**Kick-off: wooden delivery truck with display stand**

Museum shops and design stores want a large painted wooden delivery truck with the proportions of the late 1920s. It stands on a shelf as a display piece. Its owner also takes it down, pushes it along the floor and loads it. It has an open cab with a steering wheel, and a roofed cargo box filled from the rear over a folding tail flap. A display stand comes with it.

We plan 250 a year. Works cost must stay under €160, with tools and jigs written off in the first year. How and where the pieces are made is open.

Targets:
- **Shelf space:** truck on its stand, tail flap open, within 600 mm long, 200 mm wide and 280 mm high.
- **Mass:** 4 kg at most with the stand.
- **Cargo:** the shops' gift carton, 250 x 140 x 130 mm, goes in from the rear. With 2 kg anywhere in the box, the truck must not tip.
- **Rough handling:** no damage from 100 N anywhere on the box roof, from a 90 N pull on the steering wheel, or from 50 N on the edge of the open flap while someone holds the truck.
- **Tail flap:** one finger moves it, with 5 N at most at its edge, and it stays at whatever angle it is left.
- **Stand:** a 20 N push along the truck, low on the body, must not roll it off. A straight lift of 10 mm or less must free it, with nothing to undo.
- **Surroundings:** heated rooms, 30 to 65% relative humidity, all year round. Joints must stay closed.
- **Safety:** paint to EN 71-3; any wood-based board to emission class E1.

**Design reasoning**

**Where the loads go**

Everything ends at the axles. The truck without its stand will weigh about 2.6 kg, or 26 N. The hard case is 100 N on a rear corner of the roof: at worst one rear axle end takes it all, 126 N. At the front edge of the roof, the front axle gets 100 x 181/332 = 55 N plus 8 N of the truck's own weight, about 63 N.

**Sharing out 600 mm**

The carton sets the box. I make it 292 mm long and 176 wide outside, which leaves 283 x 158 x 146 mm inside, with 16 to 33 mm to spare in each direction. Cab, bonnet and horns take 195 mm in front, and the open flap 53 mm behind.

The rear axle stands 111 mm ahead of the box's end. An axle further back would steady the truck, but the long tail belongs to the period. Cargo at the very end tips with 20 N x 111 mm = 2.2 Nm. The truck's weight, about 104 mm ahead of the axle, holds it down with 2.65 Nm.

**Boards that stay put**

Solid beech walls would look right, but beech moves about 0.3% across the grain for each point of moisture. Over six points a 158 mm high wall changes by 2.8 mm and works its joints open. The box, cab, chassis and running board are therefore plywood, class E1.

The box's floor and walls are 9 mm. At 12 mm they would add about 0.34 kg and take the product to about 4.1 kg, past the limit. At 6 mm the front wall could not hold the cab's 6 mm deep blind mortises. Rebates in the side walls take floor and front wall behind a 4 mm lip, so neither joint shows from the side.

The chassis is 18 mm thick and 80 mm wide, which gives the axle beams' screws 16 mm of wood. Its weakest place is the mortise for the cab front. There 63 N acts 66 mm away: 4.2 Nm on the 9.5 mm left below the slot, about 3.5 MPa.

**Solid wood where threads hold**

Screws along the plies of plywood strip easily, so the axle beams are beech with the grain lengthwise. The bonnet is a beech block, 72 mm wide at the cab. It can move by 1.3 mm across, so two screws on its middle line hold it and no glue does. The seat is beech too, and takes a pin from each cab side.

**Wheels that need no adjusting**

A wheel could run straight on a wood screw. But the 70 mm rear screw has 42 mm of thread and only 35 mm of it sits in the beam, so the inner wheel would run on thread, and the play would depend on the fitter's feel. A steel rod through each beam needs a hole some 92 mm long, 18 diameters for a 5 mm rod, and caps that hold only by grip.

I put a flanged steel bush on each screw instead. The screw clamps it to the beam, with epoxy in the pilot hole. Each journal is 1 mm longer than its wheels, which leaves 0.9 mm of play after paint. The wheels are 62 mm beech discs, single in front and glued in pairs at the rear, with 6.7 mm bores on 6.2 mm journals. The rear ones pass 2 mm below the box floor.

With 100 N on the roof's edge, 88 mm off the centreline, the 126 N acts at 100 x 88/126 = 70 mm, which is 22 mm outside the flange. The bush sees 2.8 Nm on a 16.3 mm³ section modulus: 170 MPa, against roughly 400 MPa yield for drawn free-cutting steel. The screw is pulled with 126 x 24/6 = 500 N. I estimate that it holds about 2 kN in the beam; a pull-out test must confirm it.

The front beam is fixed and the steering wheel is decoration, since nothing in the brief asks for steering.

**A flap that stays where it is left**

Plain hinges with a chain and hook would hold the flap open or shut, but nowhere between. Two bought friction hinges of 0.1 Nm each hold it anywhere: its own weight makes only 0.013 Nm. At the edge they need 0.2 Nm / 53 mm = 3.8 N.

The flap is beech with its grain along the hinge. Shut, it stops on the side walls; open, its lower edge butts against the floor and its thinned edge serves as a loading lip. With 50 N on that lip, 2.65 Nm acts over the 6 to 8.5 mm between hinge pin and contact, which pulls 310 to 440 N on the hinges. Shared by four rivets, that is 110 N each, or 110 / (3 x 6.5) = 5.6 MPa on the wood.

**Holding it on the stand**

Hollows for the wheels are the obvious answer. To hold 20 N, though, a 62 mm wheel must sit 6.5 mm deep (26 N x 0.78 = 20 N), which buries a tenth of every wheel on a display piece. Two 8 mm pegs in sockets under the axle beams would hold it too, but they stand bare once the truck is off, and a child can fall on them.

Two broad beech blocks, 30 x 92 mm, stop the beams from between the axles instead. They are let 3 mm into the base, rise 29 mm above it and overlap the beams by 7 mm, with 1 mm of play. If one block takes all 20 N at 25 mm height, its glue sees 500 / 13,800 = 0.04 MPa. The blocks reach almost from wheel to wheel, which also keeps the truck from sliding off sideways, and their rounded tops help it find its place.

**Making 250 a year**

An €8,000 mould for the wheels alone would put €32 on every truck in the first year. So there are no moulds or dies, only router, saw, lathe and drill jigs. Panels are routed from stock sheet, mostly from one face; only the box front, chassis and base are turned over on the router, and the running board for its countersinks. Beams, seat and the stand's blocks are cut from planed strip, wheels turned from round stock, bushes turned from 12 mm bar and zinc plated. Glue faces and wheel bores are masked before painting. The stand is varnished plywood with a moulded edge.

Screws, rivets, panel pins and hinges are bought. One 4 mm wood screw in two lengths does all the body work.

**Order of assembly**

1. Glue the cab front into the chassis, set the bonnet against it, and fit column block, column, bonnet screws and steering wheel.
2. Fit bolster, beams and running board from below.
3. Rivet the hinges to the flap and then to the loose floor, while both still fit a bench press.
4. Screw the floor down; add box front, seat, cab sides, pins and cab roof.
5. Glue on the box sides, then the roof.
6. Push a bush into each wheel or pair from behind and screw it tight to its beam.
7. Glue the blocks into the stand and set the truck over them.

**Check against the brief**

- **Shelf space:** met, 543 x 178 x 249 mm with the flap open, against 600 x 200 x 280 mm.
- **Mass:** not yet certain. 4.34 dm³ of plywood at 0.68 kg/dm³, 0.95 dm³ of beech at 0.72 and 0.12 kg of steel give about 3.75 kg before paint and glue, 6% under the limit. Plywood of 0.74 kg/dm³ would use that up, so its density must be capped in the order and the first truck weighed.
- **Carton:** met. It must be lifted over the hinge knuckles, which stand 4.5 mm above the floor; only the 106 mm between them is flush.
- **2 kg without tipping:** met by calculation, 2.2 against 2.65 Nm.
- **100 N on the roof:** the bushes stay below yield, at 170 + 2000 / 13.6 = 317 MPa even if the screw clamps with its full 2 kN; screw hold to be tested. Pressed at its very end with more than about 24 N, the truck rears up and lands on its tail, which must be tested for damage too.
- **90 N on the steering wheel:** met by calculation. Along the column, the steering wheel's glue sees 90 / (π x 6 x 7) = 0.7 MPa. Pulled sideways, a 6 mm dowel held by the cab front alone would reach about 108 MPa, near beech's limit. A 12 mm plywood block, glued to the cab front around the column, therefore deepens its seat from 7 to 20 mm and cuts the pull's lever from 25.5 to 12.6 mm, which gives 108 x 12.6/25.5 = 53 MPa. The block is 30 mm square, so its own glue sees at most 90 x 25.5 / 4500 = 0.5 MPa. To be tested.
- **50 N on the flap:** to be tested, above all at a corner, where one hinge may take more than its share.
- **Flap force and hold:** met by calculation, about 4 N of the allowed 5 N when raised from level. The hinges must be ordered with 0.125 Nm each as their upper limit.
- **Stand:** met by calculation; after 7 mm the truck is free to leave over either end of the stand. To leave sideways, its wheels must clear the blocks, which takes about 26 mm. The buyer must say whether the 10 mm covers that way too; if so, the blocks may rise at most 10 mm above the base, and the beams must be deeper to meet them.
- **Humidity:** to be tested.
- **EN 71-3 and E1:** to be specified for purchase; paint to be tested, board certificates to be collected.
- **Works cost:** not costed; to be worked out against the €160 before release. Stock sheet, one-sided routing, few kinds of screw and no moulds serve it.

Two hazards stay open. If nobody holds the truck, it rears at 2.65 Nm / 164 mm = 16 N on the open lip, so the flap is no shelf for a full load. If the buyer wants it to be one, the rear axle must move back some 15 mm. And the stand's blocks, though broad and rounded, still rise 29 mm once the truck is off. If the buyer expects children to reach the bare stand, it needs lower stops, and deeper beams to meet them.

design.py (build123d, millimetres) builds the pieces and their assembly, and ends with product, the parts list, where each made piece names the folder of its shop programs.

FILE: design.py
"""Wooden delivery truck on its display base. It drives toward +x; the box's front face is x = 0."""
from math import sqrt

from build123d import *


SIDES = (-1, 1)  # right, left
EASE = 1.5  # radius of the eased edges; the others are broken by sanding and drawn sharp
GLUE, SNUG, FIT = 0.1, 0.2, 0.4  # room for glued dowels, for tenons, and for boards that vary

# Base and its blocks
BASE_L, BASE_W, BASE_T, BASE_X = 482, 178, 18, -43
BASE_STEP, BASE_OVOLO, BASE_BEAD, BASE_BEAD_H = 2, 5, 3, 9  # edge moulding, from the top down
STOP_L, STOP_W, STOP_H, STOP_IN = 30, 92, 32, 3  # blocks let into the base; they keep the truck from rolling off
STOP_R, STOP_ROUND, STOP_PLAY = 6, 4, 1  # upright corners, top edges, gap to the beams

# Wheels and axles
WHEEL_D, WHEEL_T, BEVEL_W, BEVEL_T = 62, 16, 4, 1.5
WHEEL_BORE = 6.7  # runs on the bush
FRONT_X, REAR_X, AXLE_Z = 151, -181, BASE_T + WHEEL_D / 2
BUSH_D, BUSH_BORE, BUSH_ROOT, FLANGE_D, FLANGE_T = 6.2, 4.6, 0.4, 12, 2  # clamped to the beam by the axle screw
SIDE_PLAY = 1  # the bush is so much longer than its wheels; their paint takes 0.1 of it
FRONT_BUSH_L, REAR_BUSH_L = (FLANGE_T + n * WHEEL_T + SIDE_PLAY for n in (1, 2))
AXLE_D, FRONT_SCREW_L, REAR_SCREW_L, THREADED = 4.5, 50, 70, 0.6  # DIN 7996: the share that is thread
AXLE_PILOT_D, AXLE_PILOT_DEPTH = 3.2, 32  # only the points of the rear screws go deeper
PAN_D, PAN_H, PAN_R, CROSS_L, CROSS_W, CROSS_DEPTH = 9, 3.1, 2.5, 4.6, 1, 2.4  # the axle screws' heads
FRONT_BEAM_L, FRONT_BEAM_W, BEAM_DROP = 96, 20, 9  # drop: axle to underside
REAR_BEAM_L, REAR_BEAM_W = 92, 30
BEAM_Z = AXLE_Z - BEAM_DROP
STOPS_X = (FRONT_X - FRONT_BEAM_W / 2 - STOP_PLAY - STOP_L / 2,
           REAR_X + REAR_BEAM_W / 2 + STOP_PLAY + STOP_L / 2)  # both between the axles
BOLSTER_L, BOLSTER_W, BOLSTER_T = 38, 44, 6  # pad on the front beam

# Countersunk wood screws
SCREW_D, SCREW_HEAD, CLEAR_D, PILOT_D, PILOT_DEPTH = 4, 8, 4.5, 2.8, 15
LONG_SCREW_L, SHORT_SCREW_L = 40, 20
FRONT_BEAM_SCREWS = [(0, -12), (0, 12)]
REAR_BEAM_SCREWS = [(-8, -20), (8, 20)]  # they pass beside the long axle screws
FLOOR_SCREWS = [(x, y) for x in (-155, -35) for y in (-24, 24)]
BOARD_SCREWS = [(0, -24), (0, 24)]
BONNET_SCREWS, BONNET_PILOT_DEPTH = [(20, 0), (44, 0)], 24

# Chassis
CHASSIS_REAR, CHASSIS_FRONT, CHASSIS_W, CHASSIS_T, CHASSIS_Z = -214, 195, 80, 18, 64
DECK_Z = CHASSIS_Z + CHASSIS_T
HORN_L, HORN_TIP = 18, 6
HORN_W = 15
NOTCH_R = 3.5  # corners between the horns
REAR_BEAM_H = CHASSIS_Z - BEAM_Z
FRONT_BEAM_H = REAR_BEAM_H - BOLSTER_T
BOARD_X, BOARD_L, BOARD_W, BOARD_T, BOARD_R = 49, 66, 152, 6, 5  # running board

# Cargo box
BOX_L, BOX_W, WALL_H, WALL_T = 292, 176, 158, 9
LIP = 4  # what the rebates leave of a wall
ROOF_T, ROOF_REBATE = 12, 3  # the rebate drops between the walls

# Tail flap and its friction hinges
FLAP_H, FLAP_T, FLAP_R, RAMP_L, RAMP_TIP = 53, 8, 1, 20, 2
FLAP_LEAN, FLAP_SHUT = 4, 2.5  # degrees from upright: outward as it stands, inward against the box
HINGE_L, LEAF_W, LEAF_T, LEAF_R, HINGE_PIN_D = 25, 20, 1.5, 3, 3  # the leaves are let in flush
KNUCKLE_R = HINGE_PIN_D / 2 + LEAF_T
HINGE_RISE = KNUCKLE_R - LEAF_T  # of the pin, above the floor and the open flap
HINGE_Y = (BOX_W - HINGE_L) / 2 - WALL_T - 1  # close to the walls, so that cargo slides in between them
LEAF_HOLE_X, LEAF_HOLES_Y = 12, (-7, 7)
RIVET_D, RIVET_HEAD, RIVET_HEAD_H, RIVET_ROLL, RIVET_HOLE = 3, 6, 1.2, 5, 3.1  # DIN 6791, through leaf and board
HINGE_HOLES_Y = [s * HINGE_Y + y for s in SIDES for y in LEAF_HOLES_Y]

# Cab
CAB_H, CAB_T, CAB_LAP = 101, 6, 10  # lap: how far the sides reach down the chassis
DOOR_X, SILL_H = 39, 56
LEFT_SIDE_L = 89
WINDOW_R = 2  # the side window's corner
DASH_X, DASH_T, POST_W, SCREEN_H, SCREEN_R = 82, 8, 8, 33, 3  # cab front
CAB_ROOF_L, CAB_ROOF_R = 94, 4
TENON_W, TENON_T, TENON_L, RELIEF_R = 50, 4, 5.5, 1.6  # flush with the cab's inner faces
DASH_TENON_T, DASH_TENON_L, MORTISE_EXTRA = 6, 8, 0.5  # extra: the blind mortises are so much deeper
SEAT_L, SEAT_W, SEAT_H, SEAT_R = 32, CHASSIS_W - FIT, 32, 3
PIN_D, PIN_L, PIN_HEAD, PIN_PILOT_D = 1.2, 15, 2.4, 1  # panel pins
PIN_PILOT_DEPTH = PIN_L - CAB_T + 1
SEAT_PIN = (22, 22)
DASH_PIN_HEIGHTS = (14, 46)
LEFT_PINS = [SEAT_PIN, *[(DASH_X + DASH_T / 2, z) for z in DASH_PIN_HEIGHTS]]
COLUMN_D, COLUMN_L, COLUMN_Y, COLUMN_H, COLUMN_SLOPE = 6, 38, 22, 49, 22
COLUMN_IN = 7  # glued in the cab front, and in the block on its inner face
COLUMN_BLOCK_W, COLUMN_BLOCK_T = 30, 12  # square
STEER_D, STEER_T, STEER_EDGE, COLUMN_PROUD = 20, 7, 0.5, 2

# Bonnet: pairs are the sizes at the cab and at the radiator
BONNET_X, BONNET_L, BONNET_H = DASH_X + DASH_T, 85, (59, 44)
BONNET_W = (72, 40)

# The chassis's holes and the cab front's column hole, on their own pieces
BEAM_PILOTS = [(x0 + x, y) for x0, screws in ((FRONT_X, FRONT_BEAM_SCREWS), (REAR_X, REAR_BEAM_SCREWS))
               for x, y in screws]  # through; floor and bonnet cover them
BOARD_PILOTS = [(BOARD_X + x, y) for x, y in BOARD_SCREWS]
CHASSIS_CLEAR = [(BONNET_X + x, y) for x, y in BONNET_SCREWS]
COLUMN_SEAT = Pos(0, COLUMN_Y, COLUMN_H) * Rot(0, COLUMN_SLOPE - 90, 0)  # its z points to the driver

LOW = (Align.CENTER, Align.CENTER, Align.MIN)
UNDER = Plane(origin=(0, 0, 0), x_dir=(1, 0, 0), z_dir=(0, 0, -1))


def sideways(x, y, z):
    """A place whose z points outward, to the side on which it lies."""
    return Location((x, y, z), (-90 if y > 0 else 90, 0, 0))


def screw_hole():
    CounterSinkHole(CLEAR_D / 2, SCREW_HEAD / 2, counter_sink_angle=90)


def tenon(length):
    """Outline of a tenon that points to -x from the origin, with a relief at each shoulder."""
    with BuildSketch() as outline:
        Rectangle(length, TENON_W, align=(Align.MAX, Align.CENTER))
        with Locations((-RELIEF_R, -TENON_W / 2), (-RELIEF_R, TENON_W / 2)):
            Circle(RELIEF_R, mode=Mode.SUBTRACT)
    return outline.sketch


def mortise(thickness):
    """Outline of a routed slot along y, so short that its round ends hold the corners of the tenon."""
    width = thickness + SNUG
    with BuildSketch() as outline:
        SlotCenterToCenter(TENON_W + SNUG - sqrt(width ** 2 - thickness ** 2), width, rotation=90)
    return outline.sketch


def hinge_recesses():
    """Outline of the room for both hinges, opened flat with their pins along y."""
    with BuildSketch() as outline, Locations(*[(0, s * HINGE_Y) for s in SIDES]):
        RectangleRounded(2 * LEAF_W + FIT, HINGE_L + FIT, LEAF_R + FIT / 2)
    return outline.sketch


def make_base():
    inset = BASE_BEAD + BASE_OVOLO
    with BuildPart() as base:
        Box(BASE_L, BASE_W, BASE_BEAD_H, align=LOW)
        fillet(base.edges().filter_by(Plane.XY), BASE_BEAD)
        with Locations((0, 0, BASE_BEAD_H)):
            Box(BASE_L - 2 * BASE_BEAD, BASE_W - 2 * BASE_BEAD, BASE_T - BASE_STEP - BASE_BEAD_H, align=LOW)
        fillet(base.edges().group_by(Axis.Z)[-1], BASE_OVOLO)
        Box(BASE_L - 2 * inset, BASE_W - 2 * inset, BASE_T, align=LOW)
        with BuildSketch(Plane.XY.offset(BASE_T)), Locations(*[(x - BASE_X, 0) for x in STOPS_X]):
            RectangleRounded(STOP_L + FIT, STOP_W + FIT, STOP_R + FIT / 2)
        extrude(amount=-STOP_IN, mode=Mode.SUBTRACT)
    return base.part


def make_stop_block():
    with BuildPart() as block:
        with BuildSketch():
            RectangleRounded(STOP_L, STOP_W, STOP_R)
        extrude(amount=STOP_H)
        fillet(block.edges().group_by(Axis.Z)[-1], STOP_ROUND)
    return block.part


def make_chassis():
    with BuildPart() as chassis:
        with BuildSketch(Plane.YZ.offset(CHASSIS_REAR)):
            RectangleRounded(CHASSIS_W, CHASSIS_T, EASE, align=(Align.CENTER, Align.MIN))
        extrude(amount=CHASSIS_FRONT - CHASSIS_REAR)
        with BuildSketch(Plane.XZ):  # slope of the horns
            Polygon((CHASSIS_FRONT, HORN_TIP), (CHASSIS_FRONT, CHASSIS_T), (CHASSIS_FRONT - HORN_L, CHASSIS_T), align=None)
        extrude(amount=CHASSIS_W / 2, both=True, mode=Mode.SUBTRACT)
        with BuildSketch(), Locations((CHASSIS_FRONT, 0)):  # notch between them
            RectangleRounded(2 * HORN_L, CHASSIS_W - 2 * HORN_W, NOTCH_R)
        extrude(amount=CHASSIS_T, mode=Mode.SUBTRACT)
        with BuildSketch(Plane.XY.offset(CHASSIS_T)), Locations((DASH_X + DASH_TENON_T / 2, 0)):  # for the cab front
            add(mortise(DASH_TENON_T))
        extrude(amount=-DASH_TENON_L - MORTISE_EXTRA, mode=Mode.SUBTRACT)
        with Locations(*[(x, y, CHASSIS_T) for x, y in FLOOR_SCREWS]):
            Hole(PILOT_D / 2, PILOT_DEPTH)
        with Locations(*[Location((x, y, 0), (180, 0, 0)) for x, y in BOARD_PILOTS]):
            Hole(PILOT_D / 2, PILOT_DEPTH)
        with Locations(*BEAM_PILOTS):
            Hole(PILOT_D / 2)
        with Locations(*[Location((x, y, 0), (180, 0, 0)) for x, y in CHASSIS_CLEAR]):
            screw_hole()
    return chassis.part


def beam(length, width, height, screws):
    with BuildPart() as bar:
        with BuildSketch(Plane.XZ):
            RectangleRounded(width, height, EASE, align=(Align.CENTER, Align.MIN))
        extrude(amount=length / 2, both=True)
        with Locations(*[sideways(0, s * length / 2, BEAM_DROP) for s in SIDES]):
            Hole(AXLE_PILOT_D / 2, AXLE_PILOT_DEPTH)
        with Locations(*[Location((x, y, 0), (180, 0, 0)) for x, y in screws]):
            screw_hole()
    return bar.part


def make_front_beam():
    return beam(FRONT_BEAM_L, FRONT_BEAM_W, FRONT_BEAM_H, FRONT_BEAM_SCREWS)


def make_rear_beam():
    return beam(REAR_BEAM_L, REAR_BEAM_W, REAR_BEAM_H, REAR_BEAM_SCREWS)


def bush(length):
    """The wheels' journal. Its flange stands on the beam's end, and the screw's head on its other end."""
    with BuildPart() as sleeve:
        Cylinder(FLANGE_D / 2, FLANGE_T, align=LOW)
        Cylinder(BUSH_D / 2, length, align=LOW)
        fillet(sleeve.edges().filter_by(GeomType.CIRCLE).group_by(Axis.Z)[1].sort_by(SortBy.RADIUS)[0], BUSH_ROOT)
        Hole(BUSH_BORE / 2)
    return sleeve.part


def make_front_bush():
    return bush(FRONT_BUSH_L)


def make_rear_bush():
    return bush(REAR_BUSH_L)


def make_bolster():
    with BuildPart() as bolster:
        with Locations(((FRONT_BEAM_W - BOLSTER_L) / 2, 0)):
            Box(BOLSTER_L, BOLSTER_W, BOLSTER_T, align=LOW)
        with Locations(*FRONT_BEAM_SCREWS):
            Hole(CLEAR_D / 2)
    return bolster.part


def make_running_board():
    with BuildPart() as board:
        with BuildSketch():
            RectangleRounded(BOARD_L, BOARD_W, BOARD_R)
        extrude(amount=BOARD_T)
        fillet(board.edges().group_by(Axis.Z)[-1], EASE)
        with Locations(UNDER), Locations(*BOARD_SCREWS):
            screw_hole()
    return board.part


def make_wheel():
    r, t = WHEEL_D / 2, WHEEL_T / 2
    with BuildPart() as wheel:
        with BuildSketch(Plane.XZ) as section:
            Polygon((WHEEL_BORE / 2, -t), (r - BEVEL_W, -t), (r, BEVEL_T - t), (r, t - BEVEL_T), (r - BEVEL_W, t),
                    (WHEEL_BORE / 2, t), align=None)
            fillet(section.vertices().group_by(Axis.X)[-1], EASE)
        revolve(axis=Axis.Z)
    return wheel.part


def make_box_floor():
    with BuildPart() as floor:
        with Locations((-(BOX_L + LIP) / 2, 0)):
            Box(BOX_L - LIP, BOX_W - 2 * LIP, WALL_T, align=LOW)
        with Locations(*[(x, y, WALL_T) for x, y in FLOOR_SCREWS]):
            screw_hole()
        extrude(Pos(-BOX_L, 0, WALL_T) * hinge_recesses(), -LEAF_T, mode=Mode.SUBTRACT)
        with Locations(*[(LEAF_HOLE_X - BOX_L, y) for y in HINGE_HOLES_Y]):
            Hole(RIVET_HOLE / 2)
    return floor.part


def box_side(inward):
    """Its outer face is y = 0. Rebates along the bottom and the front take the floor and the front wall."""
    with BuildPart() as side:
        with BuildSketch(Plane.XZ):
            Rectangle(BOX_L, WALL_H, align=(Align.MAX, Align.MIN))
        extrude(amount=LIP, dir=(0, inward, 0))
        with BuildSketch(Plane.XZ), Locations((-WALL_T, WALL_T)):
            Rectangle(BOX_L - WALL_T, WALL_H - WALL_T, align=(Align.MAX, Align.MIN))
        extrude(amount=WALL_T, dir=(0, inward, 0))
    return side.part


def make_box_side_right():
    return box_side(1)


def make_box_side_left():
    return box_side(-1)


def make_box_front():
    with BuildPart() as front:
        Box(WALL_T, BOX_W - 2 * LIP, WALL_H, align=(Align.MAX, Align.CENTER, Align.MIN))
        with Locations((-LIP, 0)):  # rebate for the floor
            Box(WALL_T, BOX_W, WALL_T, align=(Align.MAX, Align.CENTER, Align.MIN), mode=Mode.SUBTRACT)
        with BuildSketch(Plane.YZ):  # for the cab's sides and roof
            with Locations(*[(s * (CHASSIS_W + TENON_T) / 2, CAB_H / 2) for s in SIDES]):
                add(mortise(TENON_T))
            with Locations((0, CAB_H + TENON_T / 2)):
                add(mortise(TENON_T), rotation=90)
        extrude(amount=-TENON_L - MORTISE_EXTRA, mode=Mode.SUBTRACT)
    return front.part


def make_box_roof():
    rebate = WALL_T + FIT
    with BuildPart() as roof:
        Box(BOX_L, BOX_W, ROOF_T - ROOF_REBATE, align=(Align.MAX, Align.CENTER, Align.MIN))
        with Locations((-rebate, 0)):
            Box(BOX_L - rebate, BOX_W - 2 * rebate, ROOF_REBATE, align=(Align.MAX, Align.CENTER, Align.MAX))
    return roof.part


def make_flap():
    """Lying open: the inner face is z = 0, the hinged edge x = 0."""
    with BuildPart() as flap:
        with BuildSketch(Plane.XZ):
            RectangleRounded(FLAP_H, FLAP_T, FLAP_R, align=(Align.MAX, Align.MAX))
            with BuildLine():  # the top edge thins to a loading lip
                ramp = TangentArc((RAMP_L - FLAP_H, 0), (-FLAP_H, RAMP_TIP - FLAP_T), tangent=(-1, 0))
                Polyline(ramp @ 1, (-FLAP_H, 0), ramp @ 0)
            make_face(mode=Mode.SUBTRACT)
        extrude(amount=BOX_W / 2, both=True)
        extrude(hinge_recesses(), -LEAF_T, mode=Mode.SUBTRACT)
        with Locations(*[(-LEAF_HOLE_X, y) for y in HINGE_HOLES_Y]):
            Hole(RIVET_HOLE / 2)
    return flap.part


def cab_side(corners, pins, outward):
    """Its inner face is y = 0, the deck z = 0. The outer front edge is eased."""
    with BuildPart() as side:
        with BuildSketch(Plane.XZ) as outline:
            Polygon((0, CAB_H), (0, -CAB_LAP), *corners, (DOOR_X, CAB_H), align=None)
            if window := outline.vertices().filter_by(lambda v: (v.X, v.Y) == (DOOR_X, SILL_H)):
                fillet(window, WINDOW_R)
        extrude(amount=CAB_T, dir=(0, outward, 0))
        with BuildSketch(Plane.XZ), Locations((0, CAB_H / 2)):
            add(tenon(TENON_L))
        extrude(amount=TENON_T, dir=(0, outward, 0))
        fillet(side.edges().filter_by(Axis.Z).group_by(Axis.X)[-1].sort_by(lambda e: outward * e.center().Y)[-1], EASE)
        with Locations(*[sideways(x, outward * CAB_T, z) for x, z in pins]):
            CounterSinkHole(PIN_PILOT_D / 2, PIN_HEAD / 2, counter_sink_angle=90)
    return side.part


def make_cab_side_right():
    return cab_side([(DOOR_X, -CAB_LAP)], [SEAT_PIN], -1)


def make_cab_side_left():
    return cab_side([(LEFT_SIDE_L, -CAB_LAP), (LEFT_SIDE_L, SILL_H), (DOOR_X, SILL_H)], LEFT_PINS, 1)


def make_cab_front():
    """Its inner face is x = 0, the deck z = 0."""
    with BuildPart() as front:
        with BuildSketch(Plane.YZ):
            Rectangle(CHASSIS_W, CAB_H, align=(Align.CENTER, Align.MIN))
            with Locations((0, CAB_H)):  # windscreen
                RectangleRounded(CHASSIS_W - 2 * POST_W, 2 * SCREEN_H, SCREEN_R, mode=Mode.SUBTRACT)
        extrude(amount=DASH_T)
        rim = front.faces().sort_by(Axis.X)[-1].edges()
        fillet(rim.filter_by(lambda e: 0 < round(e.center().Z) < CAB_H), EASE)
        with BuildSketch(Plane.YZ):
            add(tenon(DASH_TENON_L), rotation=90)
        extrude(amount=DASH_TENON_T)
        with Locations(COLUMN_SEAT):
            Cylinder((COLUMN_D + GLUE) / 2, COLUMN_L, mode=Mode.SUBTRACT)
        with Locations(*[sideways(DASH_T / 2, CHASSIS_W / 2, z) for z in DASH_PIN_HEIGHTS]):
            Hole(PIN_PILOT_D / 2, PIN_PILOT_DEPTH)
    return front.part


def make_cab_roof():
    with BuildPart() as roof:
        with BuildSketch() as outline:
            Rectangle(CAB_ROOF_L, CHASSIS_W + 2 * CAB_T, align=(Align.MIN, Align.CENTER))
            fillet(outline.vertices().group_by(Axis.X)[-1], CAB_ROOF_R)
        extrude(amount=CAB_T)
        extrude(tenon(TENON_L), TENON_T)
        fillet(roof.edges().group_by(Axis.Z)[-1].filter_by(lambda e: e.center().X > 1), EASE)
    return roof.part


def make_seat():
    with BuildPart() as seat:
        with BuildSketch(Plane.XZ):
            RectangleRounded(SEAT_L, SEAT_H, SEAT_R, align=(Align.MIN, Align.MIN))
        extrude(amount=SEAT_W / 2, both=True)
        with Locations(*[sideways(SEAT_PIN[0], s * SEAT_W / 2, SEAT_PIN[1]) for s in SIDES]):
            Hole(PIN_PILOT_D / 2, PIN_PILOT_DEPTH)
    return seat.part


def make_column_block():
    """Drawn in the cab front's place: it is glued to the inner face, x = 0."""
    with BuildPart() as block:
        with Locations((0, COLUMN_Y, COLUMN_H)):
            Box(COLUMN_BLOCK_T, COLUMN_BLOCK_W, COLUMN_BLOCK_W, align=(Align.MAX, Align.CENTER, Align.CENTER))
        fillet(block.edges().group_by(Axis.X)[0], EASE)
        with Locations(COLUMN_SEAT):
            Cylinder((COLUMN_D + GLUE) / 2, COLUMN_L, mode=Mode.SUBTRACT)
    return block.part


def make_column():
    with BuildPart() as column:
        Cylinder(COLUMN_D / 2, COLUMN_L, align=LOW)
    return column.part


def make_steering_wheel():
    with BuildPart() as disc:
        Cylinder(STEER_D / 2, STEER_T)
        chamfer(disc.edges().filter_by(GeomType.CIRCLE), STEER_EDGE)
        Hole((COLUMN_D + GLUE) / 2)
    return disc.part


def make_bonnet():
    with BuildPart() as bonnet:
        for x, w, h in zip((0, BONNET_L), BONNET_W, BONNET_H):
            with BuildSketch(Plane.YZ.offset(x)):
                Rectangle(w, h, align=(Align.CENTER, Align.MIN))
        loft(ruled=True)
        with Locations(UNDER), Locations(*BONNET_SCREWS):
            Hole(PILOT_D / 2, BONNET_PILOT_DEPTH)
    return bonnet.part


# Bought parts

def make_axle_screw(length):
    """Pan-head wood screw with a plain shank and a cross recess."""
    r, floor = AXLE_D / 2, PAN_H - CROSS_DEPTH
    with BuildPart() as screw:
        with BuildSketch(Plane.XZ) as section:
            Polygon((0, -length), (r, AXLE_D - length), (r, 0), (PAN_D / 2, 0), (PAN_D / 2, PAN_H), (0, PAN_H), align=None)
            fillet(section.vertices().group_by(Axis.Y)[-1].sort_by(Axis.X)[-1], PAN_R)
        revolve(axis=Axis.Z)
        for plane in (Plane.XZ, Plane.YZ):
            with BuildSketch(plane):
                Polygon((-CROSS_L / 2, PAN_H), (-CROSS_W, floor), (CROSS_W, floor), (CROSS_L / 2, PAN_H), align=None)
            extrude(amount=CROSS_W / 2, both=True, mode=Mode.SUBTRACT)
    return screw.part

def countersunk(d, length):  # the screws' cross recesses are left out
    """Wood screw or panel pin: the head is 2 d across, its top at z = 0."""
    with BuildPart() as screw:
        with BuildSketch(Plane.XZ):
            Polygon((0, -length), (d / 2, 1.2 * d - length), (d / 2, -d / 2), (d, 0), (0, 0), align=None)
        revolve(axis=Axis.Z)
    return screw.part


def make_rivet(grip):
    """Semi-tubular, as set: its pan head bears on the wood at z = 0, its tail is rolled into the leaf's countersink."""
    r, roll = RIVET_D / 2, RIVET_ROLL / 2
    with BuildPart() as rivet:
        with BuildSketch(Plane.XZ) as section:
            Polygon((0, -RIVET_HEAD_H), (RIVET_HEAD / 2, -RIVET_HEAD_H), (RIVET_HEAD / 2, 0), (r, 0), (r, grip - roll + r),
                    (roll, grip), (r, grip), (0, grip - r), align=None)
            fillet(section.vertices().group_by(Axis.Y)[0].sort_by(Axis.X)[-1], 1)
        revolve(axis=Axis.Z)
    return rivet.part

def make_hinge_leaf(fixed):
    """The pin lies along y. The fixed leaf has the pin and the outer knuckles, the other grips the pin between them."""
    third = HINGE_L / 3
    with BuildPart() as leaf:
        with Locations((0, 0, -KNUCKLE_R)):
            Box(LEAF_W, HINGE_L, LEAF_T, align=(Align.MIN, Align.CENTER, Align.MIN))
        fillet(leaf.edges().filter_by(Axis.Z).group_by(Axis.X)[-1], LEAF_R)
        Cylinder(KNUCKLE_R, HINGE_L, rotation=(90, 0, 0))
        with Locations(*([(0, 0)] if fixed else [(0, -third), (0, third)])):
            Box(2 * KNUCKLE_R + 0.4, third + 0.1, 2 * KNUCKLE_R, mode=Mode.SUBTRACT)
        Cylinder(HINGE_PIN_D / 2, HINGE_L, rotation=(90, 0, 0), mode=Mode.ADD if fixed else Mode.SUBTRACT)
        with Locations(*[(LEAF_HOLE_X, y, -HINGE_RISE) for y in LEAF_HOLES_Y]):
            CounterSinkHole(RIVET_HOLE / 2, RIVET_ROLL / 2, counter_sink_angle=90)
    return leaf.part


if __name__ == "__main__":
    def from_below(x0, holes, z):
        return [Pos(x0 + x, y, z) * Rot(180, 0, 0) for x, y in holes]

    front_ends = [sideways(FRONT_X, s * FRONT_BEAM_L / 2, AXLE_Z) for s in SIDES]
    rear_ends = [sideways(REAR_X, s * REAR_BEAM_L / 2, AXLE_Z) for s in SIDES]
    wheels = [end * Pos(0, 0, FLANGE_T + SIDE_PLAY / 2 + (k + 0.5) * WHEEL_T)
              for ends, n in ((front_ends, 1), (rear_ends, 2)) for end in ends for k in range(n)]
    long_screws = from_below(BONNET_X, BONNET_SCREWS, CHASSIS_Z) + from_below(0, BEAM_PILOTS, BEAM_Z)
    short_screws = (from_below(BOARD_X, BOARD_SCREWS, CHASSIS_Z - BOARD_T)
                    + [Pos(x, y, DECK_Z + WALL_T) for x, y in FLOOR_SCREWS])
    pins = [sideways(x, s * (CHASSIS_W / 2 + CAB_T), DECK_Z + z)
            for s, places in zip(SIDES, ([SEAT_PIN], LEFT_PINS)) for x, z in places]
    deck, dash = Pos(0, 0, DECK_Z), Pos(DASH_X, 0, DECK_Z)
    column = dash * COLUMN_SEAT * Pos(0, 0, -COLUMN_IN)
    hinge = Pos(-BOX_L, 0, DECK_Z + WALL_T + HINGE_RISE)
    raised = hinge * Rot(0, 90 - FLAP_LEAN, 0)
    flap = raised * Pos(0, 0, -HINGE_RISE)

    assembly = Compound(children=[
        Pos(BASE_X, 0, 0) * make_base(),  # Base-1
        *[Pos(x, 0, BASE_T - STOP_IN) * make_stop_block() for x in STOPS_X],  # Stop block
        Pos(0, 0, CHASSIS_Z) * make_chassis(),  # Chassis-1
        Pos(FRONT_X, 0, CHASSIS_Z - BOLSTER_T) * make_bolster(),  # Bolster-1
        Pos(FRONT_X, 0, BEAM_Z) * make_front_beam(),  # Front beam-1
        Pos(REAR_X, 0, BEAM_Z) * make_rear_beam(),  # Rear beam-1
        Pos(BOARD_X, 0, CHASSIS_Z - BOARD_T) * make_running_board(),  # Running board-1
        deck * make_box_floor(),  # Box floor-1
        deck * make_box_front(),  # Box front-1
        Pos(0, -BOX_W / 2, DECK_Z) * make_box_side_right(),  # Box side right-1
        Pos(0, BOX_W / 2, DECK_Z) * make_box_side_left(),  # Box side left-1
        Pos(0, 0, DECK_Z + WALL_H) * make_box_roof(),  # Box roof-1
        flap * make_flap(),  # Tail flap-1
        deck * make_seat(),  # Seat-1
        Pos(0, -CHASSIS_W / 2, DECK_Z) * make_cab_side_right(),  # Cab side right-1
        Pos(0, CHASSIS_W / 2, DECK_Z) * make_cab_side_left(),  # Cab side left-1
        dash * make_cab_front(),  # Cab front-1
        dash * make_column_block(),  # Column block-1
        Pos(0, 0, DECK_Z + CAB_H) * make_cab_roof(),  # Cab roof-1
        column * make_column(),  # Steering column-1
        column * Pos(0, 0, COLUMN_L - COLUMN_PROUD - STEER_T / 2) * make_steering_wheel(),  # Steering wheel-1
        Pos(BONNET_X, 0, DECK_Z) * make_bonnet(),  # Bonnet-1
        *[place * make_wheel() for place in wheels],  # Wheel
        *[end * make_front_bush() for end in front_ends],  # Front bush
        *[end * make_rear_bush() for end in rear_ends],  # Rear bush
        *[end * Pos(0, 0, FRONT_BUSH_L) * make_axle_screw(FRONT_SCREW_L) for end in front_ends],  # Front axle screw
        *[end * Pos(0, 0, REAR_BUSH_L) * make_axle_screw(REAR_SCREW_L) for end in rear_ends],  # Rear axle screw
        *[place * countersunk(SCREW_D, LONG_SCREW_L) for place in long_screws],  # Long screw
        *[place * countersunk(SCREW_D, SHORT_SCREW_L) for place in short_screws],  # Short screw
        *[place * countersunk(PIN_D, PIN_L) for place in pins],  # Panel pin
        *[hinge * Pos(0, s * HINGE_Y) * make_hinge_leaf(True) for s in SIDES],  # Hinge floor leaf
        *[raised * Pos(0, s * HINGE_Y) * Rot(0, 0, 180) * make_hinge_leaf(False) for s in SIDES],  # Hinge flap leaf
        *[flap * Pos(-LEAF_HOLE_X, y, -FLAP_T) * make_rivet(FLAP_T) for y in HINGE_HOLES_Y],  # Flap rivet
        *[deck * Pos(LEAF_HOLE_X - BOX_L, y) * make_rivet(WALL_T) for y in HINGE_HOLES_Y],  # Floor rivet
    ])

    def copies(name, *numbers):
        return [f"{name}-{n}" for n in numbers]

    def made(material, finish, *names):
        return {n: {"folder": n.lower().replace(" ", "_"), "material": material, "finish": finish} for n in names}

    def axle_screw(length):
        """Driven tight on its bush, with epoxy in the pilot."""
        return {"bought": f"pan-head wood screw {AXLE_D}x{length}, DIN 7996 sizes, hardened", "material": "steel",
                "finish": "zinc steel", "threads": [{"male": True, "d": AXLE_D, "pitch": -2,
                                                     "from": [0, 0, (THREADED - 1) * length], "to": [0, 0, -length]}]}

    def rivet(grip):
        return {"bought": f"semi-tubular rivet DIN 6791 {RIVET_D}x{grip + 1}", "material": "steel", "finish": "zinc steel",
                "set": True}

    def put(names, way, travel=70):
        return {"put": names, "from": list(way), "travel": travel}

    BLUE, RED, YELLOW = "#2f3a4c paint", "#c22c14 paint", "#d6a410 paint"
    HINGE = {"bought": f"friction hinge {HINGE_L} x {2 * LEAF_W} x {LEAF_T}, 0.1 Nm", "material": "stainless steel 304",
             "finish": "stainless steel"}
    UP, DOWN, AHEAD, RIGHT, LEFT = (0, 0, 1), (0, 0, -1), (1, 0, 0), (0, -1, 0), (0, 1, 0)
    to_driver, flap_normal = Plane(column).z_dir, Plane(flap).z_dir
    WHEELS = {"front right": ["Wheel-1"], "front left": ["Wheel-2"],
              "rear right": copies("Wheel", 3, 4), "rear left": copies("Wheel", 5, 6)}  # twins are glued and turn as one
    BUSHES = copies("Front bush", 1, 2) + copies("Rear bush", 1, 2)
    AXLE_SCREWS = copies("Front axle screw", 1, 2) + copies("Rear axle screw", 1, 2)
    FLAP_RIVETS, FLOOR_RIVETS = copies("Flap rivet", 1, 2, 3, 4), copies("Floor rivet", 1, 2, 3, 4)
    # The solid bonnet is held only by two screws on its middle line, so that it can swell and shrink on the plywood
    GLUED = {"Base-1": copies("Stop block", 1, 2),
             "Chassis-1": ["Bolster-1", "Rear beam-1", "Box front-1", "Cab side right-1", "Cab side left-1", "Cab front-1"],
             "Front beam-1": ["Bolster-1", *AXLE_SCREWS[:2]],
             "Rear beam-1": AXLE_SCREWS[2:],
             "Box floor-1": ["Box front-1", "Box side right-1", "Box side left-1"],
             "Box front-1": ["Box side right-1", "Box side left-1", "Box roof-1", "Cab side right-1", "Cab side left-1",
                             "Cab roof-1", "Seat-1"],
             "Box roof-1": ["Box side right-1", "Box side left-1"],
             "Cab roof-1": ["Cab side right-1", "Cab side left-1", "Cab front-1"],
             "Cab front-1": ["Cab side left-1", "Column block-1", "Steering column-1"],
             "Steering column-1": ["Column block-1", "Steering wheel-1"]}
    FLAP = ["Tail flap-1", *copies("Hinge flap leaf", 1, 2), *FLAP_RIVETS]
    TRUCK = [*sorted({n for a, others in GLUED.items() if a != "Base-1" for n in (a, *others)}), "Running board-1", "Bonnet-1",
             *BUSHES, *copies("Long screw", *range(1, 7)), *copies("Short screw", *range(1, 7)),
             *copies("Panel pin", 1, 2, 3, 4), *copies("Hinge floor leaf", 1, 2), *FLOOR_RIVETS]

    def mount(name, sleeve, screw, way):
        """Twins are glued up on a mandrel first. The bush goes in from behind, and the screw through it."""
        first, *twin = WHEELS[name]
        return [{"group": name, "steps": [{"put": [first]}, *[put([n], way) for n in twin], put([sleeve], -Vector(way))]},
                put([f"@{name}"], way), put([screw], way, 80)]

    product = {
        "name": "Wooden toy delivery truck on a display base",
        "yearly": 250,
        "pieces": {
            **made("plywood", "oak", "Base", "Bolster"),
            **made("plywood", BLUE, "Chassis", "Box floor", "Box front", "Box side right", "Box side left", "Cab side right",
                   "Cab side left", "Cab front", "Cab roof", "Column block"),
            **made("plywood", RED, "Box roof", "Running board"),
            **made("beech", BLUE, "Front beam", "Rear beam", "Tail flap", "Bonnet"),
            **made("beech", YELLOW, "Seat", "Steering column", "Steering wheel"),
            **made("beech", RED, "Wheel"),
            **made("beech", "beech", "Stop block"),
            **made("free-cutting steel 11SMnPb30", "zinc steel", "Front bush", "Rear bush"),
            "Front axle screw": axle_screw(FRONT_SCREW_L),
            "Rear axle screw": axle_screw(REAR_SCREW_L),
            "Long screw": {"bought": f"WOOD {SCREW_D}x{LONG_SCREW_L}"},
            "Short screw": {"bought": f"WOOD {SCREW_D}x{SHORT_SCREW_L}"},
            "Flap rivet": rivet(FLAP_T),
            "Floor rivet": rivet(WALL_T),
            "Panel pin": {"bought": f"panel pin nail {PIN_D}x{PIN_L}", "material": "steel", "finish": "zinc steel"},
            "Hinge floor leaf": HINGE,
            "Hinge flap leaf": HINGE},
        "bodies": {"base": ["Base-1", *copies("Stop block", 1, 2)], "truck": TRUCK, "flap": FLAP, **WHEELS},
        "joins": [[a, b, "glue"] for a, others in GLUED.items() for b in others]
                 + [[*WHEELS[name], "glue"] for name in ("rear right", "rear left")]
                 + [[f"{part.capitalize()} rivet-{n}", f"Hinge {part} leaf-{(n + 1) // 2}", "stake"]
                    for part in ("flap", "floor") for n in (1, 2, 3, 4)]
                 # The pins are nails, hammered into smaller pilots and held by the wood's grip
                 + [[f"Panel pin-{n}", wood, "press"] for n, wood in enumerate(["Seat-1"] * 2 + ["Cab front-1"] * 2, 1)],
        "joints": [
            {"name": "lift", "type": "slide", "on": "base", "moves": "truck", "at": [REAR_X, 0, BEAM_Z], "axis": UP,
             "range": [0, 40], "lifts_off": True, "comes_out": True},
            {"name": "flap", "type": "hinge", "on": "truck", "moves": "flap", "at": hinge.position, "axis": RIGHT,
             "range": [-FLAP_LEAN - FLAP_SHUT, 90 - FLAP_LEAN], "holds_by": ["Hinge floor leaf-1", "Hinge flap leaf-1"]},
            *[{"name": name, "type": "hinge", "on": "truck", "moves": name, "at": end.position, "axis": LEFT}
              for name, end in zip(WHEELS, front_ends + rear_ends)]],
        "stops": [{"joint": "flap", "at": -FLAP_LEAN - FLAP_SHUT, "between": ["Tail flap-1", "Box side right-1"]},
                  {"joint": "flap", "at": 90 - FLAP_LEAN, "between": ["Tail flap-1", "Box floor-1"]}],
        "order": [
            {"put": ["Base-1"]}, put(copies("Stop block", 1, 2), UP),
            {"group": "truck", "steps": [
                {"put": ["Chassis-1"]},
                put(["Cab front-1"], UP), put(["Bonnet-1"], UP, 110),
                put(["Column block-1"], to_driver), put(["Steering column-1"], to_driver),
                put(copies("Long screw", 1, 2), DOWN), put(["Steering wheel-1"], to_driver),
                put(["Bolster-1", "Rear beam-1", "Running board-1"], DOWN), put(["Front beam-1"], DOWN),
                put(copies("Long screw", 3, 4, 5, 6) + copies("Short screw", 1, 2), DOWN),
                {"group": "flap", "steps": [
                    {"put": ["Tail flap-1"]},
                    *[put([f"Hinge floor leaf-{n}", f"Hinge flap leaf-{n}"], flap_normal) for n in (1, 2)],
                    put(FLAP_RIVETS, -flap_normal)]},
                {"group": "floor", "steps": [{"put": ["Box floor-1"]}, put(["@flap"], UP), put(FLOOR_RIVETS, DOWN)]},
                put(["@floor"], UP), put(copies("Short screw", 3, 4, 5, 6), UP),
                put(["Box front-1"], UP, 110), put(["Seat-1"], UP, 170),
                {"put": ["Cab side right-1"], "path": [[12, 0, 0], [0, -60, 0]]},
                {"put": ["Cab side left-1"], "path": [[12, 0, 0], [0, 60, 0]]},
                put(["Panel pin-1"], RIGHT), put(copies("Panel pin", 2, 3, 4), LEFT), put(["Cab roof-1"], AHEAD, 120),
                put(["Box side right-1"], RIGHT), put(["Box side left-1"], LEFT), put(["Box roof-1"], UP),
                *[step for corner in zip(WHEELS, BUSHES, AXLE_SCREWS, 2 * (RIGHT, LEFT)) for step in mount(*corner)]]},
            put(["@truck"], UP)],
        "show": [{"move": {"lift": 40}, "seconds": 1}, {"move": dict.fromkeys(WHEELS, 720), "seconds": 1.5},
                 {"move": {"lift": 0}, "seconds": 1}, {"move": {"flap": 90 - FLAP_LEAN}, "seconds": 1.5},
                 {"move": {"flap": 0}, "seconds": 1}],
        "carries": [{"on": ["Box floor-1"], "newtons": 20}],
        "spec": {"size": [500, None, None], "use": "toy",
                 "loads": [{"joint": "flap", "newtons": 50}, {"on": "Box roof-1", "newtons": 100, "way": DOWN},
                           {"on": "Steering wheel-1", "newtons": 90, "way": to_driver}]},
    }
